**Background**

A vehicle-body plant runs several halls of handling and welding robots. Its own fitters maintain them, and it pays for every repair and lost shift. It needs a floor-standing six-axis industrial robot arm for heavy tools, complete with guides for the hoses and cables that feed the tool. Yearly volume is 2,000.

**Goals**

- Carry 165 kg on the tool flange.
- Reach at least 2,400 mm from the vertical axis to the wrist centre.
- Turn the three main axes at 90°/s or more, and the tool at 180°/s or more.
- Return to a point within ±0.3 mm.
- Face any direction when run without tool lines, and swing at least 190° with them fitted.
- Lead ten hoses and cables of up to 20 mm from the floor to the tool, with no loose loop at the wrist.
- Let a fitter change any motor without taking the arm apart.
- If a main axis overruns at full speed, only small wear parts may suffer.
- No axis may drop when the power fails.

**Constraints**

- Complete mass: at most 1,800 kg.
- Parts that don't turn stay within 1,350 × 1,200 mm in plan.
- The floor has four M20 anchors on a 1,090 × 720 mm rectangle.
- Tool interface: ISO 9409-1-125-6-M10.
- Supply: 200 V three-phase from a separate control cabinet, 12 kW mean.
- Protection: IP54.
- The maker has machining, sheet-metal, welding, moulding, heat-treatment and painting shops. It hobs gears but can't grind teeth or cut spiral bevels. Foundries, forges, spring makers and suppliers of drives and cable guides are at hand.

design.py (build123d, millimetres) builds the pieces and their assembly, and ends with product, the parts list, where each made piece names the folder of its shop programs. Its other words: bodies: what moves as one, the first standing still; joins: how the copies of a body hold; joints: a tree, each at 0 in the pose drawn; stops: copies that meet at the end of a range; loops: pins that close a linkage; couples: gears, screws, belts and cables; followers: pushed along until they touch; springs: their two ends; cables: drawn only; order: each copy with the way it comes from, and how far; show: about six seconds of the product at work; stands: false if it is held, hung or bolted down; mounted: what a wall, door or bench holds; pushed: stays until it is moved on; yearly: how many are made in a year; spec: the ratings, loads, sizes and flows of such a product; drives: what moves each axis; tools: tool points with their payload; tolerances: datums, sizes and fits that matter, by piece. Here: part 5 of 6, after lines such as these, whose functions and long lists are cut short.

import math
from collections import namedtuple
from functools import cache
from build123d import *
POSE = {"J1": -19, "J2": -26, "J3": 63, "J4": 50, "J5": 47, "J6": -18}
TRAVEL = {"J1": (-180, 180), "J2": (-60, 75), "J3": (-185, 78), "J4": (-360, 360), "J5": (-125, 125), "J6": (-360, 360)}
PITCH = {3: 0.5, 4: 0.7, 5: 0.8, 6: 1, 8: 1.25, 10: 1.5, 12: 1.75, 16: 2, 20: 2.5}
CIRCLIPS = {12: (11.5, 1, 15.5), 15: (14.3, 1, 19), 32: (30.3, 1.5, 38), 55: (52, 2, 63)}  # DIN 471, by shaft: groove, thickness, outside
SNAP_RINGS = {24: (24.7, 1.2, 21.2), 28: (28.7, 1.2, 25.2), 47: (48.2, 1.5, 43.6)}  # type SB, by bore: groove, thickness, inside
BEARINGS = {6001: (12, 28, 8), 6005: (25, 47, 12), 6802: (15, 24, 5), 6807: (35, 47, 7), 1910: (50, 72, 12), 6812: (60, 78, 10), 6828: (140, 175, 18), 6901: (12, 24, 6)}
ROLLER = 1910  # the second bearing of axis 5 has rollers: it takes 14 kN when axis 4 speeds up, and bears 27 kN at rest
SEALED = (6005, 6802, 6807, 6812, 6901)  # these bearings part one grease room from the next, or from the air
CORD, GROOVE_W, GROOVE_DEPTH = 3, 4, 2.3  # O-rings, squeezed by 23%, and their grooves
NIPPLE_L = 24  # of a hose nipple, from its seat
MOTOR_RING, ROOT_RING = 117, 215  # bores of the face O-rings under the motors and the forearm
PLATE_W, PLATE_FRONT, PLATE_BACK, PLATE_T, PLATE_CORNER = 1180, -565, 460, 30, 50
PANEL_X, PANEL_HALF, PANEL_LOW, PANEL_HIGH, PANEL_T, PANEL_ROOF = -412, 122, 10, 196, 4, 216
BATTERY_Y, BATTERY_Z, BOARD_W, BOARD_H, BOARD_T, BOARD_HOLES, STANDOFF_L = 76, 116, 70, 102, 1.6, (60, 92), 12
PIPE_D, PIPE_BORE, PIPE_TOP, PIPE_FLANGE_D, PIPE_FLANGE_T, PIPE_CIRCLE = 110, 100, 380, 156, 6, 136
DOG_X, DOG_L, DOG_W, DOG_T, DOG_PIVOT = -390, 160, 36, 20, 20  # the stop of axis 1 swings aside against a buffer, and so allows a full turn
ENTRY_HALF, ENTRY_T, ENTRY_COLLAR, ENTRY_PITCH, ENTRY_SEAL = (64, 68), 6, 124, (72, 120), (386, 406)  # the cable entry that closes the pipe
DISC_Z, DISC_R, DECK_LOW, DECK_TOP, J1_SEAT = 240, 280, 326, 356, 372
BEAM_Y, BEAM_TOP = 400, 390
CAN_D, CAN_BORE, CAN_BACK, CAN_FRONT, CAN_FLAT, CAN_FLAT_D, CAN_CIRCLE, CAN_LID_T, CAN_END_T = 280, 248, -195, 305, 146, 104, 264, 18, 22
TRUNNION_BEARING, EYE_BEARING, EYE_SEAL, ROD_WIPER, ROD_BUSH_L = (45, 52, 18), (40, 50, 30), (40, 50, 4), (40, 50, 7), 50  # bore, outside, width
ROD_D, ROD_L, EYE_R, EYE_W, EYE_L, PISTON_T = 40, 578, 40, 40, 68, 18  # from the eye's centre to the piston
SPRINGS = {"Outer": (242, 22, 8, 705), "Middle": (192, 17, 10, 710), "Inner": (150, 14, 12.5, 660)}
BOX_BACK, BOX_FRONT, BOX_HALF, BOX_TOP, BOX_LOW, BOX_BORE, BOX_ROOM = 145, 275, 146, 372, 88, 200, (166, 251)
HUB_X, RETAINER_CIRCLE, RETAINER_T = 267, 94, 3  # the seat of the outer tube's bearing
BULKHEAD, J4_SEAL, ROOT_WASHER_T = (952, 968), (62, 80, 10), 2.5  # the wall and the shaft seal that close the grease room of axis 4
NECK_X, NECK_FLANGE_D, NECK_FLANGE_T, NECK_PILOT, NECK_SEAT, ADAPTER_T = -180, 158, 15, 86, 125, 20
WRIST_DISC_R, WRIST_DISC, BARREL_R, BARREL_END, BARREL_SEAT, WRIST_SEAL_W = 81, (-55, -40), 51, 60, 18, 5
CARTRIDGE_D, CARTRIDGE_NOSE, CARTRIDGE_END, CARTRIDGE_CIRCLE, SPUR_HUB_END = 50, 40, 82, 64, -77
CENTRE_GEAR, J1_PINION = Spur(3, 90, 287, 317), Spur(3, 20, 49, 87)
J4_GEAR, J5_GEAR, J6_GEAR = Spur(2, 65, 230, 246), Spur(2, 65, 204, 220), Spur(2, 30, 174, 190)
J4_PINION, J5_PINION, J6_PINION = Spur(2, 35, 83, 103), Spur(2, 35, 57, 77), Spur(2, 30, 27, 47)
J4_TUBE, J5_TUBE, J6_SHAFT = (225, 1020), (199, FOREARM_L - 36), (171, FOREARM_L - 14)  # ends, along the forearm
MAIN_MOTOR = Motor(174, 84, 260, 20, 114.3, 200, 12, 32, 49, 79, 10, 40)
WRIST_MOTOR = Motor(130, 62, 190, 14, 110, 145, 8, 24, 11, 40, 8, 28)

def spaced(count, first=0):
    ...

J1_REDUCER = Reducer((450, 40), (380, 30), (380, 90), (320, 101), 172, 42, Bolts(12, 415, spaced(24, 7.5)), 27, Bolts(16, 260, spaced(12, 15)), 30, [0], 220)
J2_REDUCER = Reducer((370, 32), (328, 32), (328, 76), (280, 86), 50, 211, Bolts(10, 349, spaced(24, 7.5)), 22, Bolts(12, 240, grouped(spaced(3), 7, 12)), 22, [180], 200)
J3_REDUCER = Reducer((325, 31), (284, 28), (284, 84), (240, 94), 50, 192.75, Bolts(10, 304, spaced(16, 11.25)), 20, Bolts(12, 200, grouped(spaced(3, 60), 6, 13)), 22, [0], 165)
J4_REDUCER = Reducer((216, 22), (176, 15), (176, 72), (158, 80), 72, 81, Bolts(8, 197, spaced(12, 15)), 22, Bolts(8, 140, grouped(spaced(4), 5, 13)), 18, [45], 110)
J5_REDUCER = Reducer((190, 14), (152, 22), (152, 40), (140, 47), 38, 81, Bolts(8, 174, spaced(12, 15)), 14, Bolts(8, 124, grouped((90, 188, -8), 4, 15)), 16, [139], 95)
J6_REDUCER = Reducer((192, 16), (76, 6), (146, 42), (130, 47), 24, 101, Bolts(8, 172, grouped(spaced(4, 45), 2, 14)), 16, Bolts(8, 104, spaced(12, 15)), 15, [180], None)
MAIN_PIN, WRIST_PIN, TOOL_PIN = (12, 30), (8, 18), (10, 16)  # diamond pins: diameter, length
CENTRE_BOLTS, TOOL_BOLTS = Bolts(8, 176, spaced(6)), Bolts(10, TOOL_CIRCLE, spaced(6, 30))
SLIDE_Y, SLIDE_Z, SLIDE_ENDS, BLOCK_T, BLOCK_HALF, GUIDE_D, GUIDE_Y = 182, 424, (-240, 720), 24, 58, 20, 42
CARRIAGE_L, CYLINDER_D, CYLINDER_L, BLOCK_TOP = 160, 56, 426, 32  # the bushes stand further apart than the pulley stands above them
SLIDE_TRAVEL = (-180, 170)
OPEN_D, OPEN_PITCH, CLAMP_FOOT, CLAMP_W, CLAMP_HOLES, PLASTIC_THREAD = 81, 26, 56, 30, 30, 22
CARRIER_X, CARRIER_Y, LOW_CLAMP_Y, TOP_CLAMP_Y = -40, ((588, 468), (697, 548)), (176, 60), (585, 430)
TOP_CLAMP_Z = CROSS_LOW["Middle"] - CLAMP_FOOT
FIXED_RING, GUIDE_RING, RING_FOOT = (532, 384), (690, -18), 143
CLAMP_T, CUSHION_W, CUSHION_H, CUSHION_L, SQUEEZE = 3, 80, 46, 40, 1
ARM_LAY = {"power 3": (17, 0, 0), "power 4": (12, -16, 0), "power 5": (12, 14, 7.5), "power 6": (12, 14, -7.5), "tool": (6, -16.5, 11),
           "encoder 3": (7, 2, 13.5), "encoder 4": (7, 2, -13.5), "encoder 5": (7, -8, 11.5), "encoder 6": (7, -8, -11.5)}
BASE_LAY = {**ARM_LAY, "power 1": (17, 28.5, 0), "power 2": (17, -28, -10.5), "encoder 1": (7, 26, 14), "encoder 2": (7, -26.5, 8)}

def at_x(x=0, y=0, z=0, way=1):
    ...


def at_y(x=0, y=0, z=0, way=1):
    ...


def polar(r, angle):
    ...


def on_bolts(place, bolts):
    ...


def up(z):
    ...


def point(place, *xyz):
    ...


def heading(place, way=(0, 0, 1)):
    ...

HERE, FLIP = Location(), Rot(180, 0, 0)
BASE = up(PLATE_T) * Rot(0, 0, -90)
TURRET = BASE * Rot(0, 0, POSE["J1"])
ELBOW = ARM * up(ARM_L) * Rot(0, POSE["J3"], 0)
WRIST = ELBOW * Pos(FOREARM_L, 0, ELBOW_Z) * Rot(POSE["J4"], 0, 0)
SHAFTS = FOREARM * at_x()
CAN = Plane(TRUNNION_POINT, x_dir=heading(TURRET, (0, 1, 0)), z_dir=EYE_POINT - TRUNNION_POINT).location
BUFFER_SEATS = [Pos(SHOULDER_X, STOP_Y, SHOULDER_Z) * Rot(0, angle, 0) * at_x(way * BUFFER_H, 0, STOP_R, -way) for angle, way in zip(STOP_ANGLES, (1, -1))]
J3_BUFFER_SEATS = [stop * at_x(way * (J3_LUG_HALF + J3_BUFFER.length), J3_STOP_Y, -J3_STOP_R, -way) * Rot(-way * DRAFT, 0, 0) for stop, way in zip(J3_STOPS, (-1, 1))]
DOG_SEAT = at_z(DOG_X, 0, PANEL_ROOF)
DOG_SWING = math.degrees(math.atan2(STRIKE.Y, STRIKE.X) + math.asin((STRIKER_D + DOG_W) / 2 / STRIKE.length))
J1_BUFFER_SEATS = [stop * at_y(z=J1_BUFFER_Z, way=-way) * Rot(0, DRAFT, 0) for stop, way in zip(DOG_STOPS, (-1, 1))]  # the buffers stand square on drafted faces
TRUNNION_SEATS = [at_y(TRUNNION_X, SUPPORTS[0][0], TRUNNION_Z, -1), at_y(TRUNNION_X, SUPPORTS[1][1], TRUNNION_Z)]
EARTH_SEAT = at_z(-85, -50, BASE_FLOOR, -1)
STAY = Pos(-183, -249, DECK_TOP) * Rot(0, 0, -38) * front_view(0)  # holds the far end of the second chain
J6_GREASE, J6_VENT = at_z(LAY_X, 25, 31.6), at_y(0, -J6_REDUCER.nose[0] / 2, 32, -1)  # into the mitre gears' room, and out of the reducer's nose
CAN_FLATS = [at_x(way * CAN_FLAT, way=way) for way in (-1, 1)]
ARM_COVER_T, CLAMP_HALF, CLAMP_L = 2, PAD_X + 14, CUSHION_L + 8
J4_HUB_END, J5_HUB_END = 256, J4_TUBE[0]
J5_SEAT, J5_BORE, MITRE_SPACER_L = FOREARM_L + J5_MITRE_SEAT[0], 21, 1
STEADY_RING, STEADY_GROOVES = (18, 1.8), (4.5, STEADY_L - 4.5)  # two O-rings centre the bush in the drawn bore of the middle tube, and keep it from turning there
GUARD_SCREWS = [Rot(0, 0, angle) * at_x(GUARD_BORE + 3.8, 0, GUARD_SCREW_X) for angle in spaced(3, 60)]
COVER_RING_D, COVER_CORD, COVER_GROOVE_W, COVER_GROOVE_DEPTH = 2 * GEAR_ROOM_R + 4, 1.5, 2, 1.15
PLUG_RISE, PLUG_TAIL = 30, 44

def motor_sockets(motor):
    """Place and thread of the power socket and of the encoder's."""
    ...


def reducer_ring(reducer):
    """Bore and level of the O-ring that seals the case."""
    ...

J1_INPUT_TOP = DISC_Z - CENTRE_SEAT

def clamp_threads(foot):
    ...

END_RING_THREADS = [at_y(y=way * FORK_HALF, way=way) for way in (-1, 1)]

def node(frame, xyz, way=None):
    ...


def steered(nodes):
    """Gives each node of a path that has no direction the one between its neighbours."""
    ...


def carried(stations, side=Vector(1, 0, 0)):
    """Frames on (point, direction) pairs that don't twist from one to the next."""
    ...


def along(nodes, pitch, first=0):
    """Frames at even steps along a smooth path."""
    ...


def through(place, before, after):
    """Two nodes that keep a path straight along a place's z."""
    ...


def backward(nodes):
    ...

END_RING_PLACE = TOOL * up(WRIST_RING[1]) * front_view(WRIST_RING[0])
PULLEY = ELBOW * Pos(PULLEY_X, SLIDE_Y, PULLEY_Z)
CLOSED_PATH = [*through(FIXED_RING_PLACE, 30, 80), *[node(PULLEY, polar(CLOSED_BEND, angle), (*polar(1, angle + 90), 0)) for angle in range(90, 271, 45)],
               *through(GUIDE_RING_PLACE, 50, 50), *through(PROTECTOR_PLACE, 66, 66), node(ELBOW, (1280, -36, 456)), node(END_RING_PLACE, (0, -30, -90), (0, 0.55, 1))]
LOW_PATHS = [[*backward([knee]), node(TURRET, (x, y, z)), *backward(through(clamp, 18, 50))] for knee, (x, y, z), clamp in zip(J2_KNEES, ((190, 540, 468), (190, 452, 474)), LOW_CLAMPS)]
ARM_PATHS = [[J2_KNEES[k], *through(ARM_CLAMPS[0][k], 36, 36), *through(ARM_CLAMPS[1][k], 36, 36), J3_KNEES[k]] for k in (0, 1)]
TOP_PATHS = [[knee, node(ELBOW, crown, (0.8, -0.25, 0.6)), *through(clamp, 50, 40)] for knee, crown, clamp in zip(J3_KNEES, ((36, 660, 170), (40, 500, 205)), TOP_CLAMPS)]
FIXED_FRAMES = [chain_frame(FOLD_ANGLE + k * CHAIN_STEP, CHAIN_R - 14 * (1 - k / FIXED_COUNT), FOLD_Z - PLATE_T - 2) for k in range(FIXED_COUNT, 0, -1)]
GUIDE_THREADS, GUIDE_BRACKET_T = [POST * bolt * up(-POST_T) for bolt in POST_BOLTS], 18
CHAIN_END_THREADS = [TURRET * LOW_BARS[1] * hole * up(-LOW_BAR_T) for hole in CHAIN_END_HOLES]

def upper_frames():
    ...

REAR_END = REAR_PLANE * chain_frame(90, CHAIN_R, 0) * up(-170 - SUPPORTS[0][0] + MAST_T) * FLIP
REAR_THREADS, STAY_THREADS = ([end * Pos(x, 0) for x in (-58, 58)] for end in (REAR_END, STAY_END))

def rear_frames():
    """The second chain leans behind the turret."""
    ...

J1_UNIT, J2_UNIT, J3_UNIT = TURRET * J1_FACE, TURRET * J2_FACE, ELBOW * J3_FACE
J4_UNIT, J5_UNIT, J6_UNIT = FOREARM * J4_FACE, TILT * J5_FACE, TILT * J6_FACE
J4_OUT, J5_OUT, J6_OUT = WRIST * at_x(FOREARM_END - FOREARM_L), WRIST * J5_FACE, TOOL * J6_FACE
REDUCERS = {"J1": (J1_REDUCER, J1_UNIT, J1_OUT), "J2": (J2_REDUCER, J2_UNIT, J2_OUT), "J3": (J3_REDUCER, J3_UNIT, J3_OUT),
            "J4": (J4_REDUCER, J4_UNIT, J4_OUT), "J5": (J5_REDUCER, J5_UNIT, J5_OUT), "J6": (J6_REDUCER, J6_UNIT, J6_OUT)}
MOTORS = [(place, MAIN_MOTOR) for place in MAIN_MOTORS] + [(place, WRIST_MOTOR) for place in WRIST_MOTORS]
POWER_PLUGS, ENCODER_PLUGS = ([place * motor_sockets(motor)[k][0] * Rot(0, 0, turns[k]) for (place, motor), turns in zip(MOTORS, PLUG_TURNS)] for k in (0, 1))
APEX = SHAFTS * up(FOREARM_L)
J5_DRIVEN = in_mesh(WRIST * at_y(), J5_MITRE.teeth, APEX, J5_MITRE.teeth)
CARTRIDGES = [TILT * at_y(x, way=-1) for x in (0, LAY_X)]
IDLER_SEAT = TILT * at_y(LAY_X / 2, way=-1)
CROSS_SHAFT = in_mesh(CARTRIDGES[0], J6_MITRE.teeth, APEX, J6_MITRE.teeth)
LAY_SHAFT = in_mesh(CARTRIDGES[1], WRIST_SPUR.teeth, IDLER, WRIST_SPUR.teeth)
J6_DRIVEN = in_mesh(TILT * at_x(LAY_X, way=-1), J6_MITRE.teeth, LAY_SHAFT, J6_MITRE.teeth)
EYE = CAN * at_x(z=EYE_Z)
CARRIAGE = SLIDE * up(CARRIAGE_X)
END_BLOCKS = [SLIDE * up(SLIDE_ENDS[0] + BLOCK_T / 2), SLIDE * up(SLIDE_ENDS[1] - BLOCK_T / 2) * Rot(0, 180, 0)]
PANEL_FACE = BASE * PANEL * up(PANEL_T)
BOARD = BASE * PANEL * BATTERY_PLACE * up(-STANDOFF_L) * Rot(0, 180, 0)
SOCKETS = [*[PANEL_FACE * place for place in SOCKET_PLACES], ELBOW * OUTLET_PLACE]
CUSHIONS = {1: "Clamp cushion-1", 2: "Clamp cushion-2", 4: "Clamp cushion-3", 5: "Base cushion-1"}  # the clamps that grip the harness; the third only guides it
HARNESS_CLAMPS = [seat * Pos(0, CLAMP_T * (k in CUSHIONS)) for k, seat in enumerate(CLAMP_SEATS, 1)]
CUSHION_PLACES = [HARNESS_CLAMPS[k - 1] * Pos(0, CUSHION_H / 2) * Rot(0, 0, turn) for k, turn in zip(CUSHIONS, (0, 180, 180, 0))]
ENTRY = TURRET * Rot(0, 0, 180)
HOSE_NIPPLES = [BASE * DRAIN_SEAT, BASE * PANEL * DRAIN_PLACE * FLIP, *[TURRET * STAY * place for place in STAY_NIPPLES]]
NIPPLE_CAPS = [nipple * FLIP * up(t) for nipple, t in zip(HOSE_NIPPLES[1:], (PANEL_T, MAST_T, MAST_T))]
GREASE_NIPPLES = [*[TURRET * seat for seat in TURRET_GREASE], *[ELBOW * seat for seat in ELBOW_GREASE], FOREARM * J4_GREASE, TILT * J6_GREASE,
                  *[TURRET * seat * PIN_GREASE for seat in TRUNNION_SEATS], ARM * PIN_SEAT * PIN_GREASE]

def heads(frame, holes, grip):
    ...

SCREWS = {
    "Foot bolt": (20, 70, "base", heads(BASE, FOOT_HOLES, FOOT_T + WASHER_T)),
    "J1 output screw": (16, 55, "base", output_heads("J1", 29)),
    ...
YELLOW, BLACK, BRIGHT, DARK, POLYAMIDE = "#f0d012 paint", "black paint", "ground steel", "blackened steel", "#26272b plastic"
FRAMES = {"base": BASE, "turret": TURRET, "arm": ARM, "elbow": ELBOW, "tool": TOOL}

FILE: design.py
def via(body, *rows):
    """Stations of a cable on one body, from rows of x, y, z and, if it matters, a direction."""
    return [(body, *node(FRAMES[body], row[:3], row[3:] or None)) for row in rows]


def on(body, nodes):
    return [(body, *station) for station in nodes]


def on_frames(body, frames, x=0, y=0):
    return on(body, [node(frame, (x, y, 0), (0, 0, 1)) for frame in frames])


def twisted(frames, holders):
    """Turns a bundle's frames evenly from one holder to the next, so that it lies in each as the holes do."""
    done, roll = [], 0
    for k, frame in enumerate(frames):
        for holder in (place for place in holders if (place.position - frame.position).length < CUSHION_L):
            twist = (heading(frame, (1, 0, 0)).get_signed_angle(heading(holder, (1, 0, 0)), heading(frame)) - roll + 180) % 360 - 180
            free = frames[len(done):k + 1]
            done += [place * Rot(0, 0, roll + twist * n / len(free)) for n, place in enumerate(free, 1)]
            roll += twist
    return done + [place * Rot(0, 0, roll) for place in frames[len(done):]]


def strand(route, x, y, holders=()):
    """One line of a bundle, so far off the bundle's middle."""
    frames = twisted(carried(steered([station[1:] for station in route])), holders)
    return [(body, *node(frame, (x, y, 0), (0, 0, 1))) for (body, _, _), frame in zip(route, frames)]


def cable(d, finish, route):
    stations = steered([station[1:] for station in route])
    return {"d": d, "finish": finish, "through": [[body, list(p), list(way)] for (body, _, _), (p, way) in zip(route, stations)]}


def into_plug(body, plug):
    return on(body, [node(plug, (PLUG_TAIL + x, 0, PLUG_RISE), (-1, 0, 0)) for x in (15, 0)])


HOLDERS = CUSHION_PLACES + [ENTRY * up(sum(ENTRY_SEAL) / 2)]
IN_TURRET_CLAMP, IN_ARM_CLAMP, IN_ELBOW_CLAMP, IN_BASE_CLAMP = (on(body, through(place, CLAMP_L / 2, CUSHION_L / 2)) for body, place in zip(("turret", "arm", "elbow", "base"), HOLDERS))
# A slack turn in the base leaves 1.2 m between its clamp and the cable entry, which takes the twist of axis 1
PIPE_ROUTE = (IN_BASE_CLAMP + via("base", (80, -105, 22, 1, 0, 0), (185, 0, 22, 0, 1, 0), (185, 90, 22, 0, 1, 0), (92, 183, 22, -1, 0, 0), (0, 90, 22, 0, -1, 0), (0, 0, 112, 0, 0, 1))
              + on("turret", through(HOLDERS[-1], 30, 12)))
SHOULDER_LOOP = via("turret", (100, 345, 422), (196, 380, 480), (268, 382, 640)) + via("arm", (-20, 386, 120), (0, 386, 190, 0, 0, 1))
ELBOW_LOOP = via("arm", (20, 412, 830), (66, 504, 896), (74, 542, 993), (98, 482, 1035)) + via("elbow", (176, 392, 58))
ARM_ROUTE = (via("turret", (6, 78, 486, 0.15, 1, 0)) + IN_TURRET_CLAMP + SHOULDER_LOOP + IN_ARM_CLAMP + via("arm", (0, 320, 370, 0, 0, 1), (0, 328, 600, 0, 0, 1), (0, 384, 720)) + ELBOW_LOOP
             + via("elbow", (236, 300, 48)) + IN_ELBOW_CLAMP + via("elbow", (90, 205, 326, -1, 0, 0.1)))
MOTOR_TAILS = [via("turret", (-90, -10, 540)), via("turret", (50, -30, 490), (128, -60, 540)), via("elbow", (-150, 150, 230), (-215, 20, 20), (-160, -80, -100)),
               via("elbow", (-90, 175, 330), (-175, 95, 360)), via("elbow", (-120, 180, 335), (-205, 40, 372)), via("elbow", (-120, 160, 300), (-240, 0, 210), (-200, -100, 180))]
OUTLET_TAIL = via("elbow", (-165, 150, 230), (-235, 50, 20), (-120, 50, -125), (70, 50, -125), (170, 24, -10), (BOX_FRONT - 40, 20, 5, 1, 0, 0), (BOX_FRONT, 20, 5, 1, 0, 0))


def lead(name, socket, spread, tail):
    """From the back of a socket on the panel, along the bundle, and on by itself."""
    d, x, y = BASE_LAY[name]
    pin = on("base", [node(socket, (-0.8 * y, -spread * x, 0), (0, 0, -1))])
    return cable(d, "black rubber", pin + strand(PIPE_ROUTE + ARM_ROUTE * (name in ARM_LAY), x, y, HOLDERS) + tail)


HARNESS = []
for axis, tail in enumerate(MOTOR_TAILS):
    body = "turret" if axis < 2 else "elbow"
    lower = [(body, p + heading(FRAMES[body], (0, 0, -14)), way) for _, p, way in tail]
    HARNESS += [lead(f"power {axis + 1}", SOCKETS[0], 1.3, tail + into_plug(body, POWER_PLUGS[axis])), lead(f"encoder {axis + 1}", SOCKETS[1], 0.5, lower + into_plug(body, ENCODER_PLUGS[axis]))]
HARNESS.append(lead("tool", SOCKETS[1], 0.5, OUTLET_TAIL))
BOARD_IN, BOARD_OUT, TERMINAL_PITCH = (0, -28), (0, 28), 5.08  # terminals on the battery board
for side, finish in ((-1, "red plastic"), (1, "black plastic")):
    x = side * TERMINAL_PITCH / 2
    HARNESS.append(cable(2, finish, on("base", [node(BOARD, (x, 0, -STANDOFF_L - PANEL_T), (0, 0, 1)), node(BOARD, (x, -10, -6), (0, -1, 0)), node(BOARD, (x, 7 - BOARD_H / 2, -6), (0, -1, 0)),
                                                node(BOARD, (x, -3 - BOARD_H / 2, 4), (0, 0, 1)), node(BOARD, (x, 9 - BOARD_H / 2, 14), (0, 1, 0)), node(BOARD, (x, BOARD_IN[1], BOARD_T), (0, 0, -1))])))
    HARNESS.append(cable(2, finish, on("base", [node(BOARD, (x, BOARD_OUT[1], BOARD_T), (0, 0, 1)), node(BOARD, (x - 44, 26, 34)), node(SOCKETS[1], (x, 22, 0), (0, 0, 1))])))
HARNESS.append(cable(5, "green plastic", on("base", [node(SOCKETS[0], (0, -52, 0), (0, 0, -1)), node(BASE, (-180, -100, 74)), node(BASE * EARTH_SEAT, (-7, 0, 5), (1, 0, -0.6))])))
HARNESS.append(cable(10, "#ece8dc plastic", on("base", [node(HOSE_NIPPLES[0], (0, 0, NIPPLE_L), (0, 0, 1)), node(BASE, (-96, 92, 38), (-1, 0, 0)), node(HOSE_NIPPLES[1], (0, 0, NIPPLE_L), (0, 0, -1))])))  # grease drain
SLEEVES = [cable(56, "grey fabric", SHOULDER_LOOP), cable(50, "grey fabric", via("arm", (0, 362, 672), (0, 384, 720), (20, 412, 830))), cable(64, "grey fabric", ELBOW_LOOP)]

DRESS_LINES = [(20, "#2b8fe0 plastic", (-248, -1250, 803)), (18, "#55585e rubber", (-447, -1270, 800)), (18, "#ece8dc plastic", (-385, -1262, 835)), (20, "black rubber", (-182, -1240, 726)),
               (16, "#b4bcc8 plastic", (-384, -1275, 515)), (20, "#8d95a3 plastic", (-250, -1246, 727)), (18, "#2b8fe0 plastic", (-366, -1240, 790)), (20, "#55585e rubber", (-205, -1215, 745)),
               (16, "#55585e rubber", (-305, -1236, 762)), (18, "black rubber", (-392, -1228, 785))]
FLOOR_RUN = [(1300, -150, 12), (1060, -20, 12), (850, -40, 22), (590, -215, 76)]
SERVICE_LOOPS = [via("elbow", (470, 585, TOP_CLAMP_Z, 1, 0, 0), (700, 545, 310), (890, 470, 385), (905, 400, 515), (760, 384, 560), (580, 384, 525, -1, 0, 0)),
                 via("elbow", (470, 430, TOP_CLAMP_Z, 1, 0, 0), (720, 410, 290), (905, 365, 365), (900, 335, 480), (740, 362, 528), (580, 384, 525, -1, 0, 0))]
CLOSED_ROUTE = on_frames("elbow", along(CLOSED_PATH, 70, 40)) + on("elbow", CLOSED_PATH[-1:]) + on("tool", through(END_RING_PLACE, 20, 35))


def supply_route(lane, across, high, offset):
    """From the floor through the rotary chain and one open carrier to the elbow; offset is the line's place in the carrier."""
    floor = on("base", [(Vector(x, y - across, z + high + 10), None) for x, y, z in FLOOR_RUN])
    chain = on_frames("base", [up(PLATE_T) * frame for frame in [FIXED_FRAMES[0] * up(-90), *FIXED_FRAMES[::2]]], across, high) + on_frames("turret", upper_frames()[1:5] + upper_frames()[6::2], across, high)
    y = BEAM_Y + LOW_CLAMP_Y[lane]  # the bight keeps inside the upper guide's wall until it is above it
    bight = via("turret", (-290, 470 + across, 300 + high, -1, 0, 0), (-365, (y + 470) / 2 + across / 2, 385, 0, 0, 1), (-290, y + across / 2, 455, 1, 0, 0))
    carrier = on_frames("turret", along(backward(LOW_PATHS[lane]), 110)) + on_frames("arm", along(ARM_PATHS[lane], 125, 50)) + on_frames("elbow", along(TOP_PATHS[lane], 85, 60))
    return floor + chain + bight + strand(carrier, *offset)


DRESS = []
for k, (d, finish, end) in enumerate(DRESS_LINES):
    lane, seat = divmod(k, 5)
    spread, gathered = (strand(SERVICE_LOOPS[lane][1:] + CLOSED_ROUTE, *polar(radii[lane], 72 * seat + 36 * lane)) for radii in ((36, 17), (22, 10)))
    closed = spread[:-6] + gathered[-6:-1] + spread[-1:]
    tail = via("tool", (200, 36 + 24 * (1 - lane) + 4 * seat, 206 + 21 * (2, 4, 3, 0, 3, 1, 2, 0, 2, 4)[k])) + on("tool", [(Vector(end), None)])
    DRESS.append(cable(d, finish, supply_route(lane, 21 * (seat - 2), 21 * (lane - 0.5), polar(18, 72 * seat)) + closed + tail))
for x, finish, nipple in zip((-10, 10), ("#ece8dc plastic", "#8fb4cc plastic"), HOSE_NIPPLES[2:]):
    DRESS.append(cable(16, finish, on_frames("turret", upper_frames()[-3::2], 5 * x) + via("turret", (-380, 560 + 2 * x, 400), (-470, 470 + 2 * x, 700), (-480, 270, 880 + x))
                       + on_frames("turret", [TURRET * frame for frame in [REAR_END * FLIP * up(-30), *rear_frames()[1:]]], x) + on("turret", [node(nipple, (0, 0, NIPPLE_L), (0, 0, -1))])))
# Air at up to 6 bar comes from a relieving regulator by the cabinet. It pushes the pulley back; the cylinder's rod side breathes.
AIR_TAIL = via("elbow", (456, 430, TOP_CLAMP_Z, 1, 0, 0), (510, 400, 320), (480, 260, 340), (480, 110, 345), (600, 95, 420), (660, 135, 505))
DRESS.append(cable(8, "#2b8fe0 plastic", supply_route(1, 10, 0, (0, 0)) + AIR_TAIL + on("elbow", [node(END_BLOCKS[1], (0, 46, 28), (0, -1, 0))])))
DRESS.append(cable(108, POLYAMIDE, on("elbow", CLOSED_PATH[-1:]) + on("tool", [node(END_RING_PLACE, (0, -14, -46), (0, 0.4, 1))])))


# ================================================================ pieces
# The aluminium castings leave the foundry in temper T6; their routes have no step for it
IRON, ALLOY, GEAR_STEEL, TOUGH, MILD, C45 = "ductile iron", "aluminium A356", "case-hardening steel 16MnCr5", "alloy steel 42CrMo4", "mild steel S235", "steel C45"
MADE = [("cast iron", "#55575c paint", ["Base"]),
        (IRON, YELLOW, ["Turret", "Lower arm", "Wrist housing", "Tilt housing", "Wrist cheek"]),
        (ALLOY, YELLOW, ["Elbow housing", "Forearm", "Gear cover", "Cheek cover"]),
        (GEAR_STEEL, BRIGHT, ["Centre gear", "J1 pinion", "J4 gear", "J5 gear", "J6 gear", "J4 pinion", "J5 pinion", "J6 pinion", "J5 mitre gear", "J6 mitre gear", "Mitre shaft", "Wrist spur gear", "Idler gear"]),
        (TOUGH, BRIGHT, ["J4 tube", "J5 tube", "J6 shaft", "J6 stub", "Idler stud"]),
        (TOUGH, "chrome", ["Balancer rod"]),
        (TOUGH, DARK, ["Tool flange", "Stop dog", "Striker"]),
        (GEAR_STEEL, DARK, ["Trunnion pin", "Eye pin"]),
        (C45, DARK, ["Rod eye", "Balancer piston", "Bearing cartridge", "Centring ring"]),
        (C45, YELLOW, ["Wrist adapter", "Balancer lid"]),
        (MILD, YELLOW, ["Balancer can", "Balancer end", "Arm cover", "Harness clamp", "Clamp plate"]),
        (MILD, "zinc steel", ["Cable pipe", "Pipe flange", "Connector panel", "Axle cap", "Base buffer", "Elbow buffer", "Tie plate"]),
        (MILD, BLACK, ["Floor plate", "Chain post", "Chain mast", "Chain stay", "Turret bar", "Lower clamp bar", "Upper clamp bar", "Rear bar", "Middle bar", "Front bar", "Slide bed", "Bed rail", "Tool bracket", "Bracket tube", "Ring fork"]),
        (MILD, DARK, ["Bearing retainer", "Bar spacer", "Pulley plate", "Pulley axle"]),
        ("stainless steel 303", "polished steel", ["Guide rod"]),
        ("aluminium 6061-T6", "black anodised aluminium", ["End block", "Carriage"]),
        ("spring steel", DARK, ["Outer spring", "Middle spring", "Inner spring"]),
        ("PA6-GF30", POLYAMIDE, ["Guard ring", "Pulley half"]),
        ("sintered bronze", "bronze", ["Steady bush"]),
        ("FR4", "green plastic", ["Battery board"])]
PIECES = {name: {"folder": name.lower().replace(" ", "_"), "material": material, "finish": finish} for material, finish, names in MADE for name in names}


def threads(places, d, depth, male=False, pitch=None):
    return [{"male": male, "d": d, "pitch": pitch or PITCH[d], "from": list(place.position), "to": list(point(place, 0, 0, -depth))} for place in places]


def buy(name, sold_as, material, finish, grams=None, **more):
    PIECES[name] = {"bought": sold_as, "material": material, "finish": finish, **({"grams": grams} if grams else {}), **more}


PIECES["Balancer rod"]["threads"] = threads([up(2)], 20, 25, True) + threads([up(ROD_L - EYE_L + 26)], 20, 21, True)
PIECES["Rod eye"]["threads"] = threads([at_x(-EYE_L, way=-1)], 20, 30)
PAINTED_OVER = ("J4 output screw", "Gear cover screw")
PLATED = ("Foot bolt", "Floor screw", "Post screw", "Stay screw", "Rear bar screw", "Spacer screw", "Bed screw", "Top clamp screw", "Tie screw", "Guide rod screw", "Axle screw", "Tool screw", "Arm bar screw", "Turret bar screw")
for name, (m, length, _, _) in SCREWS.items():
    PIECES[name] = {"bought": f"ISO4762 M{m}x{length}", "finish": YELLOW if name in PAINTED_OVER else "zinc steel" if name in PLATED else DARK}
for name, size in (("Draw screw", "ISO4762 M8x20"), ("J4 draw screw", "ISO4762 M8x80"), ("J5 draw screw", "ISO4762 M8x50"), ("Piston nut", "ISO4032 M20"), ("Cheek dowel", "ISO2338 8x30"),
                   ("Foot washer", "ISO7089 M20"), ("Forearm washer", "ISO7089 M12"), ("Cheek washer", "ISO7092 M8")):  # washers of 300 HV
    PIECES[name] = {"bought": size}
for name, (d, length) in (("Output dowel", MAIN_PIN), ("Forearm dowel", (12, 24)), ("Wrist dowel", WRIST_PIN), ("Bracket dowel", TOOL_PIN)):
    buy(name, f"diamond locating pin {d} x {length}, hardened and ground", "steel", BRIGHT)
# The wrist's reducers are of no catalogue size: the reducer maker builds them to the wrist's diameters
for (axis, (reducer, _, _)), size, rated, moment, kg in zip(REDUCERS.items(), ("400C hollow", "450E", "500N", "216 mm hollow", "190 mm", "156 mm"), (3920, 4410, 4900, 980, 1000, 490),
                                                            (20580, 8820, 11000, 2450, 2700, 1660), (100, 66, 57, 13, 8, 6)):
    unit = f"two-stage cycloidal reducer with main bearings, size {size}, ratio {reducer.ratio}:1, {rated} N m rated, tilting moment {moment} N m"
    buy(f"{axis} reducer case", unit, "steel", DARK, 380 * kg, threads=threads([place * up(-4.3) for place in GUARD_SCREWS if axis == "J4"], 5, 9.7))
    buy(f"{axis} reducer output", unit, "steel", DARK, (530 if axis == "J1" else 600) * kg, threads=threads(on_bolts(up(reducer.out[1]), reducer.out_bolts), reducer.out_bolts.m, reducer.thread))
    buy(f"{axis} reducer input", unit, "steel", BRIGHT)
    buy(f"{axis} O-ring", f"ORING {int(reducer_ring(reducer)[0])}x{CORD}", "rubber NBR", "black rubber")
    if reducer.seal:
        buy(f"{axis} output O-ring", f"ORING {reducer.seal}x{CORD}", "rubber NBR", "black rubber")
PIECES["J1 reducer input"]["threads"] = threads(on_bolts(up(J1_INPUT_TOP) * FLIP, CENTRE_BOLTS), 8, 16)
PIECES["J6 reducer case"]["threads"] = threads([J6_VENT], 6, 9)
for kind, motor, rating, brake, kg in (("Main", MAIN_MOTOR, "5 kW, 30 N m at stall", 35, 29), ("Wrist", WRIST_MOTOR, "2.3 kW, 8 N m at stall", 12, 11)):
    unit = f"AC servo motor 200 V, {rating}, 4000 rpm, with absolute encoder and 24 V brake {brake} N m"
    power, signal = (threads([place * up(14)], d, 11, True, 1) for place, d in motor_sockets(motor))
    buy(f"{kind} motor frame", unit, "aluminium", BLACK, 210 * kg, threads=power)
    buy(f"{kind} motor stator", unit, "steel", "copper", 380 * kg)
    buy(f"{kind} motor rotor", unit, "steel", BRIGHT, 250 * kg, threads=threads([up(motor.tip)], 8, 19))
    buy(f"{kind} motor brake", unit, "steel", "zinc steel", 130 * kg)
    buy(f"{kind} motor encoder", unit, "PBT", "#d8222a plastic", 30 * kg, threads=signal)

buy("Steady O-ring", "ORING {}x{}".format(*STEADY_RING), "rubber NBR", "black rubber")
for name, bore in (("Motor", MOTOR_RING), ("Forearm", ROOT_RING), ("Pipe", PIPE_D - 2 * GROOVE_DEPTH), ("Adapter", NECK_PILOT - 2 * GROOVE_DEPTH)):
    buy(f"{name} O-ring", f"ORING {int(bore)}x{CORD}", "rubber NBR", "black rubber")
buy("Cover seal", f"endless sealing cord {COVER_CORD}, nbr", "rubber NBR", "black rubber")
buy("Clamp cushion", f"slit rubber insert for a cable clamp, {len(ARM_LAY)} holes", "rubber", "black rubber")
buy("Base cushion", f"slit rubber insert for a cable clamp, {len(BASE_LAY)} holes", "rubber", "black rubber")
buy("Entry frame", "flanged cable entry frame, bore 100, IP54", "PA6", POLYAMIDE)
buy("Entry seal", f"slit rubber sealing insert for a cable entry, {len(BASE_LAY)} holes, IP54", "rubber", "black rubber")
buy("Pipe liner", "rubber edge grommet for a hole of 100", "rubber", "black rubber")
buy("Outlet grommet", "rubber sealing grommet for a hole of 22 and a cable of 6", "rubber", "black rubber")
buy("Piston band", "slit piston guide ring 243 x 248 x 9.7", "PTFE", "#6b5a3c plastic", flexible=True)
buy("Hose nipple", "hose nipple M10", "brass", "brass", threads=threads([HERE], 10, 14, True))
buy("Nipple cap", "blanking cap M10", "brass", "brass", threads=threads([up(11)], 10, 11))
buy("Dog screw", f"socket shoulder screw {DOG_PIVOT} x {DOG_T}, thread M16", "steel", DARK, threads=threads([HERE], 16, 21, True))
buy("Main power plug", "keyed angle plug M40, 6 poles, 600 V 75 A", "aluminium", "#3c3f38 paint", 260, threads=threads([up(14)], MAIN_MOTOR.plug, 11, pitch=1))
buy("Power plug", "keyed angle plug M28, 7 poles, 600 V 46 A", "aluminium", "#3c3f38 paint", 120, threads=threads([up(14)], WRIST_MOTOR.plug, 11, pitch=1))
buy("Encoder plug", "keyed angle plug M16, 10 poles", "aluminium", "#3c3f38 paint", 40, threads=threads([up(14)], 16, 11, pitch=1))
for number, (bore, outside, width) in BEARINGS.items():
    kind = "cylindrical roller bearing NJ" if number == ROLLER else "deep groove ball bearing "
    for ring in ("inner", "outer"):
        buy(f"Bearing {number} {ring} ring", f"{kind}{number}, {bore} x {outside} x {width}, clearance C3" + ", sealed on both sides" * (number in SEALED), "bearing steel", BRIGHT)
for d, (groove, t, _) in CIRCLIPS.items():
    buy(f"Circlip {d}", f"shaft circlip DIN 471 {d} x {t}, groove {groove} x {t + 0.1:g}", "spring steel", "blackened spring steel", flexible=True)
for bore, (groove, t, _) in SNAP_RINGS.items():
    buy(f"Snap ring {bore}", f"bore snap ring SB {bore} x {t}, groove {groove} x {t + 0.1:g}", "spring steel", "blackened spring steel", flexible=True)
for name, size in (("Shim 32", "pack of five shim washers 32 x 40 x 0.1"), ("Shim 12", "pack of five shim washers 12 x 18 x 0.1"), ("Mitre spacer", f"ground spacer ring 12 x 15 x {MITRE_SPACER_L}")):
    buy(name, size, "steel", BRIGHT)
for width, length in ((6, 16), (5, 16), (4, 20)):
    buy(f"Key {width}x{length}", f"parallel key DIN6885 A {width} x {width} x {length}, steel C45", "steel", BRIGHT)
for name, size in (("Rod bush", f"40 x 44 x {ROD_BUSH_L}"), ("Carriage bush", "20 x 23 x 25")):
    buy(name, f"wrapped plain bush {size}, PTFE-lined bronze", "bronze", "bronze")
buy("Trunnion bearing", "drawn cup needle roller bearing HK4518-RS, {} x {} x {}, sealed on its outer side".format(*TRUNNION_BEARING), "bearing steel", BRIGHT)
buy("Eye bearing", "needle roller bearing NK40/30, {} x {} x {}".format(*EYE_BEARING), "bearing steel", BRIGHT)
buy("Eye seal", "grease seal G {} x {} x {}, nbr".format(*EYE_SEAL), "rubber NBR", "black rubber")
buy("Rod wiper", "metal-cased rod wiper seal {} x {} x {}, nbr".format(*ROD_WIPER), "rubber NBR", "black rubber")
buy("Spring pin", "slotted spring pin ISO 8752 4 x 16, heavy duty", "spring steel", DARK)
buy("Pipe seal", "rotary shaft seal 110 x 130 x 12, type A, nbr", "rubber NBR", "black rubber")
buy("Wrist seal", f"rotary shaft seal {CARTRIDGE_D} x {BEARINGS[ROLLER][1]} x {WRIST_SEAL_W}, type A, nbr", "rubber NBR", "black rubber")
buy("J4 seal", "rotary shaft seal {} x {} x {}, type A, nbr".format(*J4_SEAL), "rubber NBR", "black rubber")
buy("Stop buffer", "rubber stop buffer 44 x 14 with M10 stud", "rubber", "black rubber", 60, threads=threads([HERE], 10, 15, True))
buy("Grease nipple", "straight cone-head grease fitting M6", "steel", "zinc steel", threads=threads([HERE], 6, 5.5, True))
buy("Power socket", "keyed heavy-duty bulkhead connector, size 24B, modular inserts for motors and brakes, 500 V, contacts of 70 A for the main motors and 40 A for the wrist's", "aluminium", "grey paint", 420)
buy("Panel socket", "keyed heavy-duty bulkhead connector, size 6B, 50 signal contacts", "aluminium", "grey paint", 180)
buy("Battery box", "panel battery box with four 1.5 V D cells, 6 V", "ABS", "black plastic", 680)
buy("Earth stud", "earth stud M6 with ring lug, lock washer and nut", "brass", "brass", threads=threads([HERE], 6, 9, True))
buy("Standoff", "hexagon standoff M3 x 12, female", "brass", "brass", threads=threads([up(STANDOFF_L)], 3, STANDOFF_L))
CYLINDER = f"round air cylinder, bore 50, stroke {SLIDE_TRAVEL[1] - SLIDE_TRAVEL[0]}, 6 bar"
buy("Air cylinder", CYLINDER, "stainless steel", "polished steel", 1500, threads=threads([up(CYLINDER_L + BLOCK_T + 20)], 36, 22, True, 1.5))
buy("Cylinder rod", CYLINDER, "stainless steel", "chrome", 1050, threads=threads([HERE], 16, 16, True))
buy("Cylinder nut", "cylinder mounting nut M36 x 1.5", "steel", "zinc steel", threads=threads([up(10)], 36, 10, pitch=1.5))
for name, material, finish, grams in (("Lower chain", "PA6", POLYAMIDE, 6800), ("Chain band", "aluminium", "aluminium", 420)):
    buy(name, "rotary energy chain 136 x 64, fixed run with end bracket, guide clips and band", material, finish, grams)
buy("Upper guide", "guide clips and band for the upper run of a rotary energy chain 136 x 64, with bracket", "PA6", POLYAMIDE, 550, threads=threads(GUIDE_THREADS, 8, GUIDE_BRACKET_T))
buy("Upper chain", "rotary energy chain 136 x 64, moving run with end bracket", "PA6", POLYAMIDE, 3400, threads=threads(CHAIN_END_THREADS, 8, PLASTIC_THREAD))
buy("Rear chain", "rotary energy chain 136 x 64, 20 links with end brackets", "PA6", POLYAMIDE, 3900, threads=threads(REAR_THREADS + heads(STAY, STAY_THREADS, 0), 8, PLASTIC_THREAD))
OPEN_RUNS = [f"{lane} carrier {run}" for run in ("loop", "run", "arch") for lane in ("Outer", "Inner")]
for name in OPEN_RUNS:
    buy(name, f"open jointed cable carrier chain 81 mm, {name.lower()}", "PA6", POLYAMIDE, 1300 if "run" in name else 750)
for name, grams in (("Closed carrier", 9500), ("Protector", 450)):
    buy(name, "closed jointed cable carrier chain 135 mm, with protector ring", "PA6", POLYAMIDE, grams)
buy("Carrier end", "end links for a closed cable carrier chain 135 mm", "PA6", POLYAMIDE, 350)
buy("Carrier clamp", "split clamp for an 81 mm carrier", "PA6", POLYAMIDE, 170, threads=threads(clamp_threads(CLAMP_FOOT), 8, PLASTIC_THREAD))
buy("Fixed ring", "split clamp for a 135 mm carrier, with foot", "PA6", POLYAMIDE, 900, threads=threads(clamp_threads(RING_FOOT), 8, PLASTIC_THREAD))
buy("Guide ring", "split gliding ring for a 135 mm carrier, with foot", "PA6", POLYAMIDE, 1200, threads=threads(clamp_threads(RING_FOOT), 8, PLASTIC_THREAD))
buy("End ring", "split end clamp for a 135 mm carrier", "PA6", POLYAMIDE, 1200, threads=threads(END_RING_THREADS, 8, PLASTIC_THREAD))


# ================================================================ bodies, joins and joints
def some(name, *numbers):
    return [f"{name}-{k}" for k in numbers]


def ones(*names):
    return [f"{name}-1" for name in names]


def all_screws(name):
    return some(name, *range(1, len(SCREWS[name][3]) + 1))


def washers_of(screw, washer):
    return [copy.replace(screw, washer) for copy in all_screws(screw)]


def motor_parts(axis, *parts):
    kind, number = ("Main", axis) if axis <= 3 else ("Wrist", axis - 3)
    return [f"{kind} motor {part}-{number}" for part in parts]


def plugs(axis):
    return [f"Main power plug-{axis}" if axis <= 3 else f"Power plug-{axis - 3}", f"Encoder plug-{axis}"]


def fixed_parts(*axes):
    return [copy for axis in axes for copy in motor_parts(axis, "frame", "stator", "brake", "encoder") + [f"Motor O-ring-{axis}"] + plugs(axis)]


# Each bearing: its number and copy, then the copies that carry its inner and its outer ring
BEARING_SEATS = [(6828, 1, "Centre gear-1", "Turret-1"), (6812, 1, "J4 tube-1", "Forearm-1"), (6807, 1, "J5 tube-1", "J4 tube-1"), (6807, 2, "J5 tube-1", "Wrist adapter-1"),
                 (6802, 1, "J6 shaft-1", "J5 tube-1"), *[(6901, k, "J6 stub-1", "J5 tube-1") for k in (1, 2)], (ROLLER, 1, "Bearing cartridge-1", "Wrist housing-1"),
                 *[(6001, k + 1, f"Mitre shaft-{k // 2 + 1}", f"Bearing cartridge-{k // 2 + 1}") for k in range(4)], (6001, 5, "Idler stud-1", "Idler gear-1"),
                 *[(6005, k, "Pulley axle-1", f"Pulley half-{k}") for k in (1, 2)]]
BODIES = {
    "base": ones("Floor plate", "Base"),
    "stop dog": ones("Stop dog"),
    "turret": ones("Turret", "J1 reducer case", "J1 O-ring", "J2 reducer case", "J2 O-ring", "Pipe seal", "Striker", "Harness clamp", "Clamp plate", "Clamp cushion", "Entry frame", "Entry seal",
                   "Upper chain", "Rear chain", "Chain mast", "Chain stay", *OPEN_RUNS[:2]) + fixed_parts(1, 2) + some("Hose nipple", 3, 4) + some("Nipple cap", 2, 3) + some("Grease nipple", 7, 8)
    + [copy for name in ("Stop buffer", "Grease nipple", "Trunnion pin", "Turret bar", "Carrier clamp") for copy in some(name, 1, 2)],
    "arm": ones("Lower arm", "J2 reducer output", "J3 reducer output", "J2 output O-ring", "J3 output O-ring", "Eye pin", "Arm cover", "Lower clamp bar", "Upper clamp bar", *OPEN_RUNS[2:4])
    + some("Output dowel", 2, 3) + some("Harness clamp", 2, 3) + ["Clamp cushion-2", "Clamp plate-2", "Grease nipple-9"] + some("Carrier clamp", 3, 4, 5, 6),
    "elbow": ones("Elbow housing", "Forearm", "Forearm dowel", "Forearm O-ring", "Bearing retainer", "Guard ring", "J3 reducer case", "J3 O-ring", "J4 reducer case", "J4 O-ring", "Rear bar", "Middle bar", "Front bar", "Slide bed",
                  "Tie plate", "Air cylinder", "Cylinder nut", "Closed carrier", "Fixed ring", "Guide ring", "Protector", "J4 seal", "Outlet grommet", *OPEN_RUNS[4:]) + fixed_parts(3, 4, 5, 6) + some("Grease nipple", 3, 4, 5)
    + some("Elbow buffer", 1, 2) + some("Bed rail", 1, 2) + washers_of("Forearm screw", "Forearm washer")
    + ["Panel socket-2", "Harness clamp-4", "Clamp plate-3", "Clamp cushion-3"] + some("Carrier clamp", 7, 8) + some("Bar spacer", 1, 2) + some("End block", 1, 2) + some("Guide rod", 1, 2),
    "wrist": ones("Wrist housing", "Wrist adapter", "J4 reducer output", "J5 reducer output", "Wrist seal", "J4 output O-ring", "J5 output O-ring", "Adapter O-ring", "Snap ring 47") + some("Wrist dowel", 1, 2, 4),
    "tilt": ones("Tilt housing", "Wrist cheek", "Cheek cover", "Gear cover", "Cover seal", "J5 reducer case", "J5 O-ring", "J6 reducer case", "J6 O-ring", "Idler stud")
    + some("Bearing cartridge", 1, 2) + some("Cheek dowel", 1, 2) + washers_of("J5 case screw", "Cheek washer") + ["Circlip 12-3", "Grease nipple-6"],
    "tool": ones("Tool flange", "J6 reducer output", "Tool bracket", "Bracket tube", "Ring fork", "End ring", "Carrier end", "Centring ring", "Bracket dowel") + ["Wrist dowel-3"],
    "can": ones("Balancer can", "Balancer end", "Balancer lid", "Rod bush", "Rod wiper", "Outer spring", "Middle spring", "Inner spring") + some("Trunnion bearing", 1, 2),
    "rod": ones("Balancer rod", "Balancer piston", "Piston nut", "Piston band", "Rod eye", "Eye bearing") + some("Eye seal", 1, 2),
    "J1 input": ones("Centre gear", "J1 reducer input"),
    "J1 motor": ones("Main motor rotor", "J1 pinion", "Draw screw"),
    "J2 motor": ["Main motor rotor-2", "J2 reducer input-1", "Draw screw-2"],
    "J3 motor": ["Main motor rotor-3", "J3 reducer input-1", "Draw screw-3"],
    "J4 motor": ones("Wrist motor rotor", "J4 pinion", "J4 draw screw"),
    "J5 motor": ["Wrist motor rotor-2", "J5 pinion-1", "J5 draw screw-1"],
    "J6 motor": ["Wrist motor rotor-3", "J6 pinion-1", "Draw screw-4"],
    "J4 tube": ones("J4 tube", "J4 gear", "Circlip 55", "J4 reducer input") + some("Key 6x16", 1, 2),
    "J5 tube": ones("J5 tube", "J5 gear", "J5 mitre gear", "Steady bush", "Snap ring 24") + some("Key 6x16", 3, 4) + [copy for name in ("Circlip 32", "Shim 32", "Steady O-ring") for copy in some(name, 1, 2)],
    "J5 input": ["J5 reducer input-1", "J5 mitre gear-2", "Key 6x16-5", "Circlip 32-3"] + some("Shim 32", 3, 4),
    "J6 shaft": ones("J6 shaft", "J6 stub", "J6 gear", "J6 mitre gear", "Key 5x16", "Circlip 15", "Spring pin", "Mitre spacer") + ["Key 4x20-3", "Circlip 12-4"] + some("Shim 12", 1, 2),
    "cross shaft": ones("Mitre shaft", "Wrist spur gear", "Key 4x20", "Circlip 12"),
    "idler": ones("Idler gear", "Snap ring 28"),
    "lay shaft": ["Mitre shaft-2", "Wrist spur gear-2", "Key 4x20-2", "Circlip 12-2"],
    "J6 input": ["J6 reducer input-1", "J6 mitre gear-2", "Key 4x20-4", "Circlip 12-5"] + some("Shim 12", 3, 4),
    "carriage": ones("Carriage", "Cylinder rod", "Pulley plate", "Pulley axle", "Axle cap") + some("Carriage bush", 1, 2, 3, 4),
    "pulley": some("Pulley half", 1, 2),
}
JOINS = [["Cable pipe-1", "Pipe flange-1", "weld"], ["Balancer can-1", "Balancer end-1", "weld"], ["Pulley plate-1", "Pulley axle-1", "weld"], ["Tool bracket-1", "Bracket tube-1", "weld"],
         ["Ring fork-1", "Bracket tube-1", "weld"], ["Pulley half-1", "Pulley half-2", "weld"], ["J6 shaft-1", "J6 stub-1", "press"], ["Spring pin-1", "J6 shaft-1", "press"],
         ["J4 seal-1", "Forearm-1", "press"], ["Entry seal-1", "Entry frame-1", "press"], ["Pipe liner-1", "Cable pipe-1", "press"], ["Outlet grommet-1", "Elbow housing-1", "press"],
         ["Pipe seal-1", "Turret-1", "press"], ["Wrist seal-1", "Wrist housing-1", "press"], ["Rod bush-1", "Balancer lid-1", "press"],
         ["Rod wiper-1", "Balancer lid-1", "press"], ["Eye bearing-1", "Rod eye-1", "press"], ["Idler stud-1", "Tilt housing-1", "press"], ["Forearm dowel-1", "Elbow housing-1", "press"],
         *[[f"Output dowel-{k}", f"J{k} reducer output-1", "press"] for k in (1, 2, 3)], *[[bush, "Carriage-1", "press"] for bush in some("Carriage bush", 1, 2, 3, 4)],
         *[[f"Wrist dowel-{k}", f"J{k + 3} reducer output-1", "press"] for k in (1, 2, 3)], ["Wrist dowel-4", "Wrist adapter-1", "press"], ["Bracket dowel-1", "Tool bracket-1", "press"],
         ["Centring ring-1", "Tool bracket-1", "press"], *[[rail, "Slide bed-1", "weld"] for rail in some("Bed rail", 1, 2)],
         *[[f"{name}-{k}", seat, "press"] for k in (1, 2) for name, seat in (("Trunnion bearing", "Balancer can-1"), ("Eye seal", "Rod eye-1"), ("Cheek dowel", "Wrist cheek-1"))],
         *[[cushion, f"Harness clamp-{k}", "clamp"] for k, cushion in CUSHIONS.items()], ["Fixed ring-1", "Closed carrier-1", "clamp"], ["End ring-1", "Carrier end-1", "clamp"],
         *[[f"Carrier clamp-{k + 1}", f"{OPEN_RUNS[run]}-1", "clamp"] for k, run in enumerate((0, 1, 2, 3, 2, 3, 4, 5))]]
for name, (_, _, body, _) in SCREWS.items():
    BODIES[body] += all_screws(name)
for number, k, *seats in BEARING_SEATS:
    for ring, seat in zip(("inner", "outer"), seats):
        next(copies for copies in BODIES.values() if seat in copies).append(f"Bearing {number} {ring} ring-{k}")
        JOINS.append([f"Bearing {number} {ring} ring-{k}", seat, "press"])


def joint(name, fixed, place, moves=None, kind="hinge", **more):
    return {"name": name, "type": kind, "on": fixed, "moves": moves or name, "at": list(place.position), "axis": list(heading(place)), **more}


def robot_axis(name, fixed, moves, place):
    return joint(name, fixed, place, moves, range=[limit - POSE[name] for limit in TRAVEL[name]])


JOINTS = [robot_axis("J1", "base", "turret", TURRET * up(DISC_Z - 30)), robot_axis("J2", "turret", "arm", J2_UNIT), robot_axis("J3", "arm", "elbow", J3_UNIT),
          robot_axis("J4", "elbow", "wrist", J4_UNIT * up(30)), robot_axis("J5", "wrist", "tilt", WRIST * at_y()), robot_axis("J6", "tilt", "tool", J6_UNIT * up(20)),
          joint("can", "turret", CAN * at_x()), joint("rod", "can", CAN * up(CAN_FRONT), kind="slide", range=[-39, 176]), joint("stop dog", "base", BASE * DOG_SEAT * up(DOG_T / 2), range=[-DOG_SWING, DOG_SWING]),
          joint("J1 input", "turret", TURRET * up(DECK_LOW)), joint("J4 tube", "elbow", SHAFTS * up(HUB_X)), joint("J5 tube", "elbow", SHAFTS * up(J5_HUB_END)),
          joint("J6 shaft", "elbow", SHAFTS * up(J5_TUBE[0])), joint("J5 input", "wrist", J5_OUT), joint("J6 input", "tilt", J6_UNIT * FLIP),
          joint("cross shaft", "tilt", CARTRIDGES[0] * up(-60)), joint("idler", "tilt", IDLER_SEAT * up(-94)), joint("lay shaft", "tilt", CARTRIDGES[1] * up(-60)),
          *[joint(f"J{k + 1} motor", "turret" if k < 2 else "elbow", place) for k, (place, _) in enumerate(MOTORS)],
          joint("carriage", "elbow", CARRIAGE * up(CARRIAGE_L / 2), kind="slide", range=list(SLIDE_TRAVEL), holds_by=ones("Air cylinder", "Cylinder rod")), joint("pulley", "carriage", PULLEY)]


def geared(follows, drive, ratio, *between):
    return {"follows": follows, "drive": drive, "ratio": ratio, "between": list(between)}


def reduced(follows, axis, ratio, turns="output"):
    return {**geared(follows, axis, ratio, f"{axis} reducer input-1", f"{axis} reducer {turns}-1"), "unit": True}


COUPLES = [reduced("J1 input", "J1", -J1_REDUCER.ratio), reduced("J2 motor", "J2", J2_REDUCER.ratio), reduced("J3 motor", "J3", -J3_REDUCER.ratio),
           reduced("J4 tube", "J4", J4_REDUCER.ratio), reduced("J5 input", "J5", 1 - J5_REDUCER.ratio, "case"), reduced("J6 input", "J6", -J6_REDUCER.ratio),
           geared("J1 motor", "J1 input", CENTRE_GEAR.teeth / J1_PINION.teeth, "J1 pinion-1", "Centre gear-1"),
           geared("J4 motor", "J4 tube", -J4_GEAR.teeth / J4_PINION.teeth, "J4 pinion-1", "J4 gear-1"),
           geared("J5 tube", "J5 input", -1, "J5 mitre gear-1", "J5 mitre gear-2"), geared("J5 motor", "J5 tube", -J5_GEAR.teeth / J5_PINION.teeth, "J5 pinion-1", "J5 gear-1"),
           geared("lay shaft", "J6 input", -1, "Mitre shaft-2", "J6 mitre gear-2"), geared("idler", "lay shaft", -1, "Idler gear-1", "Wrist spur gear-2"),
           geared("cross shaft", "idler", -1, "Wrist spur gear-1", "Idler gear-1"), geared("J6 shaft", "cross shaft", -1, "J6 mitre gear-1", "Mitre shaft-1"),
           geared("J6 motor", "J6 shaft", -1, "J6 pinion-1", "J6 gear-1")]


# ================================================================ order of assembly
def put(copies, place=None, travel=0):
    """They come along the place's z, from below it if travel is negative."""
    step = {"put": [copies] if isinstance(copies, str) else copies}
    return {**step, "from": list(heading(place) * math.copysign(1, travel)), "travel": abs(travel)} if travel else step


def group(name, *steps):
    return {"group": name, "steps": list(steps)}


def screwed(*names):
    """One step for each set of screws that point the same way."""
    steps = []
    for name in names:
        _, length, _, places = SCREWS[name]
        sets = {}
        for copy, place in zip(all_screws(name), places):
            sets.setdefault(tuple(round(v, 3) for v in heading(place)), (place, []))[1].append(copy)
        steps += [put(copies, place, length + 20) for place, copies in sets.values()]
    return steps


def screwed_round(name, centre, lift, washers=None):
    """Screws, or their washers, that stand round a link: each quarter of them is brought in from its side, then driven home."""
    places = SCREWS[name][3]
    sides = [heading(centre, (*polar(1, angle), 0)) for angle in spaced(4)]
    quarters = {}
    for copy, place in zip(all_screws(name), places):
        quarters.setdefault(max(range(4), key=lambda k: sides[k].dot(place.position - centre.position)), []).append(copy.replace(name, washers or name))
    return [{"put": copies, "path": [list(heading(places[0]) * lift), list(sides[k] * 700)]} for k, copies in quarters.items()]


def bearing(number, k=1):
    return [f"Bearing {number} {ring} ring-{k}" for ring in ("inner", "outer")]


def reducer_steps(axis, travel=-60):
    reducer, place, _ = REDUCERS[axis]
    parts = ("case", "output", "input")[:2 if axis in ("J2", "J3") else 3]
    return [put(ones(*(f"{axis} reducer {part}" for part in parts))), put(f"{axis} O-ring-1", place, travel)] + [put(f"{axis} output O-ring-1", place, 60)] * bool(reducer.seal)


def clamped(k, travel):
    out = HARNESS_CLAMPS[k - 1] * at_y()
    return [group(f"clamp {k}", put(f"Harness clamp-{k}"), put(CUSHIONS[k], out, -60)), put(f"Clamp plate-{list(CUSHIONS).index(k) + 1}", out, travel), put(f"@clamp {k}", out, travel)]


def nipples(*numbers):
    return [put(f"Grease nipple-{k}", GREASE_NIPPLES[k - 1], 20) for k in numbers]


def motor_steps(axis, gear, screw):
    place = MOTORS[axis - 1][0]
    return [group(f"J{axis} drive", put(motor_parts(axis, "frame", "stator", "rotor", "brake", "encoder")), put(f"Motor O-ring-{axis}", place, 90), put(gear, place, 60), put(screw, place, 110)),
            put(f"@J{axis} drive", place, -420)]


def keyed(key, shaft):
    return put(key, shaft * at_x(), 20)


def keyed_within(key, shaft, way):
    """A key whose seat reaches into a bore comes along the shaft, and drops in."""
    return {"put": [key], "path": [list(heading(shaft, (4, 0, 0))), list(heading(shaft, (0, 0, 30 * way)))]}


def mitre_steps(axis, k, shaft, key, circlip):
    shim = "Shim 32" if axis == "J5" else "Shim 12"
    return [put(f"{shim}-{2 * k - 1}", shaft, 50), keyed_within(key, shaft, 1), put(f"{axis} mitre gear-{k}", shaft, 60), put(f"{shim}-{2 * k}", shaft, 30), put(circlip, shaft, 30)]


def cartridge_group(k):
    place, shaft = CARTRIDGES[k - 1], (CROSS_SHAFT, LAY_SHAFT)[k - 1]
    return group(f"cartridge {k}", put(f"Bearing cartridge-{k}"), put(bearing(6001, 2 * k - 1), place, 20), put(bearing(6001, 2 * k), place, -20), put(f"Mitre shaft-{k}", place, 80),
                 keyed_within(f"Key 4x20-{k}", shaft, -1))


def laid(*names):
    """Chains are snapped together link by link, and their band and protector clipped on."""
    return {"put": ones(*names), "in_place": "threaded"}


ACROSS_WRIST = WRIST * at_y()
ORDER = [
    put("Floor plate-1"), laid("Lower chain", "Chain band"), put("Chain post-1", HERE, 40), put(all_screws("Floor screw"), HERE, 320),
    group("J1 reducer", *reducer_steps("J1", -80), put("Output dowel-1", HERE, -30), put("Centre gear-1", HERE, 30), *screwed("Centre gear screw")),
    group("pipe", put("Cable pipe-1"), put("Pipe flange-1", HERE, -30), put("Pipe O-ring-1", HERE, 280), put("Pipe liner-1", HERE, -40)),
    group("panel", put("Connector panel-1"), put(ones("Power socket", "Panel socket", "Battery box"), PANEL_FACE, 30), put(some("Standoff", 1, 2, 3, 4), PANEL_FACE, -20),
          *screwed("Socket screw", "Battery box screw"), put("Battery board-1", BOARD, 20), *screwed("Board screw"), put("Hose nipple-2", PANEL_FACE, -30), put("Nipple cap-1", PANEL_FACE, 30)),
    group("base", put("Base-1"), *[put(f"Base buffer-{k + 1}", BASE * seat, 20) for k, seat in enumerate(J1_BUFFER_SEATS)], *screwed("Base buffer screw"),
          put("Stop dog-1", HERE, 40), put("Dog screw-1", HERE, 60)),
    group("pedestal", put("Turret-1"), put("Pipe seal-1", HERE, -140), put(bearing(6828), HERE, -120), put("@J1 reducer", HERE, -130), *screwed("J1 case screw"), put("Striker-1", HERE, -70), *screwed("Striker screw"),
          put("@base", HERE, -100), *screwed("J1 output screw"), put("@pipe", HERE, -400), *screwed("Pipe screw"), put("Earth stud-1", HERE, -130),
          put("Hose nipple-1", HERE, -130), *clamped(5, 130), *screwed("Base clamp screw"), put("@panel", PANEL_FACE, 60), *screwed("Panel screw")),
    put("@pedestal", HERE, 100), *screwed_round("Foot bolt", BASE, 165, "Foot washer"), *screwed_round("Foot bolt", BASE, 165),
    *[put(f"Stop buffer-{k + 1}", TURRET * seat, 30) for k, seat in enumerate(BUFFER_SEATS)], *nipples(1, 2),
    *clamped(1, 60), put("Entry frame-1", HERE, 40), put("Entry seal-1", HERE, 40), *screwed("Turret clamp screw", "Entry screw"),
    group("stay", put("Chain stay-1"), put(some("Hose nipple", 3, 4), HOSE_NIPPLES[2], 30), put(some("Nipple cap", 2, 3), NIPPLE_CAPS[1], 30)), put("@stay", HERE, 40), *screwed("Stay screw"),
    group("J2 reducer", *reducer_steps("J2"), put("Output dowel-2", J2_UNIT, 30)), put("@J2 reducer", J2_UNIT, 350), *screwed("J2 case screw"),
    *motor_steps(1, "J1 pinion-1", "Draw screw-1"), *motor_steps(2, "J2 reducer input-1", "Draw screw-2"), *screwed("Turret motor screw"),
    put("Lower arm-1", J2_UNIT, 400), *screwed("J2 output screw", "Arm vent screw"),
    # The springs stand 250 proud of the can. A press with a guide tube takes the lid down to its seat, and holds it until the screws are in.
    group("spring pack", put("Balancer rod-1"), put("Balancer piston-1", CAN, -70), put("Piston nut-1", CAN, -40), put("Piston band-1", CAN, -30), *[put(f"{name} spring-1", CAN, 560) for name in reversed(SPRINGS)]),
    group("lid", put("Balancer lid-1"), put("Rod bush-1", CAN, 70), put("Rod wiper-1", CAN, 20)),
    group("eye", put("Rod eye-1"), put("Eye bearing-1", EYE, 50), put("Eye seal-1", EYE, -20), put("Eye seal-2", EYE, 20)),
    group("balancer", put("Balancer can-1"), put("Balancer end-1", CAN, -30), *[put(f"Trunnion bearing-{k + 1}", CAN * flat, 30) for k, flat in enumerate(CAN_FLATS)],
          put("@spring pack", CAN, 480), put("@lid", CAN, 160), *screwed("Lid screw"), put("@eye", CAN, 40)),
    put("@balancer", CAN, -750), *[put(f"Trunnion pin-{k + 1}", TURRET * seat, 70) for k, seat in enumerate(TRUNNION_SEATS)], put("Eye pin-1", J2_UNIT, 140), *screwed("Trunnion screw", "Eye pin screw", "Jack hole screw"),
    *nipples(7, 8, 9),
    group("J3 reducer", *reducer_steps("J3"), put("Output dowel-3", J3_UNIT, 30)),
    group("elbow", put("Elbow housing-1"), put("@J3 reducer", J3_UNIT, 70), *screwed("J3 case screw"), put(ones("Forearm dowel", "Forearm O-ring") + ["Panel socket-2"], SHAFTS, 30), *clamped(4, 100),
          *[put(f"Elbow buffer-{k + 1}", ELBOW * seat, 20) for k, seat in enumerate(J3_BUFFER_SEATS)], *nipples(3, 4), put("Outlet grommet-1", SHAFTS, -30),
          *screwed("Elbow buffer screw", "Outlet screw", "Elbow clamp screw", "Elbow vent screw")),
    put("@elbow", J3_UNIT, -260), *screwed("J3 output screw"),
    group("outer tube", put("J4 tube-1"), put(bearing(6812), SHAFTS, -70), put(bearing(6807), SHAFTS, -20), keyed(some("Key 6x16", 1, 2), SHAFTS)),
    group("middle tube", put("J5 tube-1"), put(bearing(6802), SHAFTS, -20)), group("steady", put("Steady bush-1"), put("Steady O-ring-1", SHAFTS, -20), put("Steady O-ring-2", SHAFTS, 20)),
    group("inner shaft", put("J6 stub-1"), put("@steady", SHAFTS, -60), put("J6 shaft-1", SHAFTS, -40), put("Spring pin-1", APEX * at_x(), 30), put(bearing(6901), SHAFTS, 50), put(bearing(6901, 2), SHAFTS, 50)),
    group("J4 reducer", *reducer_steps("J4"), put("Wrist dowel-1", J4_UNIT, 30)), group("adapter", put("Wrist adapter-1"), put("Wrist dowel-4", SHAFTS, 30), *screwed("J4 vent screw")),
    group("J5 reducer", *reducer_steps("J5"), put("Wrist dowel-2", J5_UNIT, 30), *mitre_steps("J5", 2, J5_DRIVEN, "Key 6x16-5", "Circlip 32-3")),
    group("cheek", put("Wrist cheek-1"), put("@J5 reducer", ACROSS_WRIST, -100), put("Cheek cover-1", ACROSS_WRIST, -40),
          put(washers_of("J5 case screw", "Cheek washer"), ACROSS_WRIST, -40), *screwed("J5 case screw")),
    group("J6 reducer", *reducer_steps("J6"), put("Wrist dowel-3", J6_UNIT, 30), *screwed("J6 vent screw"), *mitre_steps("J6", 2, J6_DRIVEN, "Key 4x20-4", "Circlip 12-5")),
    cartridge_group(1), cartridge_group(2), group("idler", put("Idler gear-1"), put(bearing(6001, 5), ACROSS_WRIST, 20), put("Snap ring 28-1", ACROSS_WRIST, 20)),
    group("cover", put("Gear cover-1"), put("Cover seal-1", ACROSS_WRIST, -20)),
    group("neck", put("Wrist housing-1"), put(bearing(ROLLER), ACROSS_WRIST, 30), put("Wrist seal-1", ACROSS_WRIST, 30)),
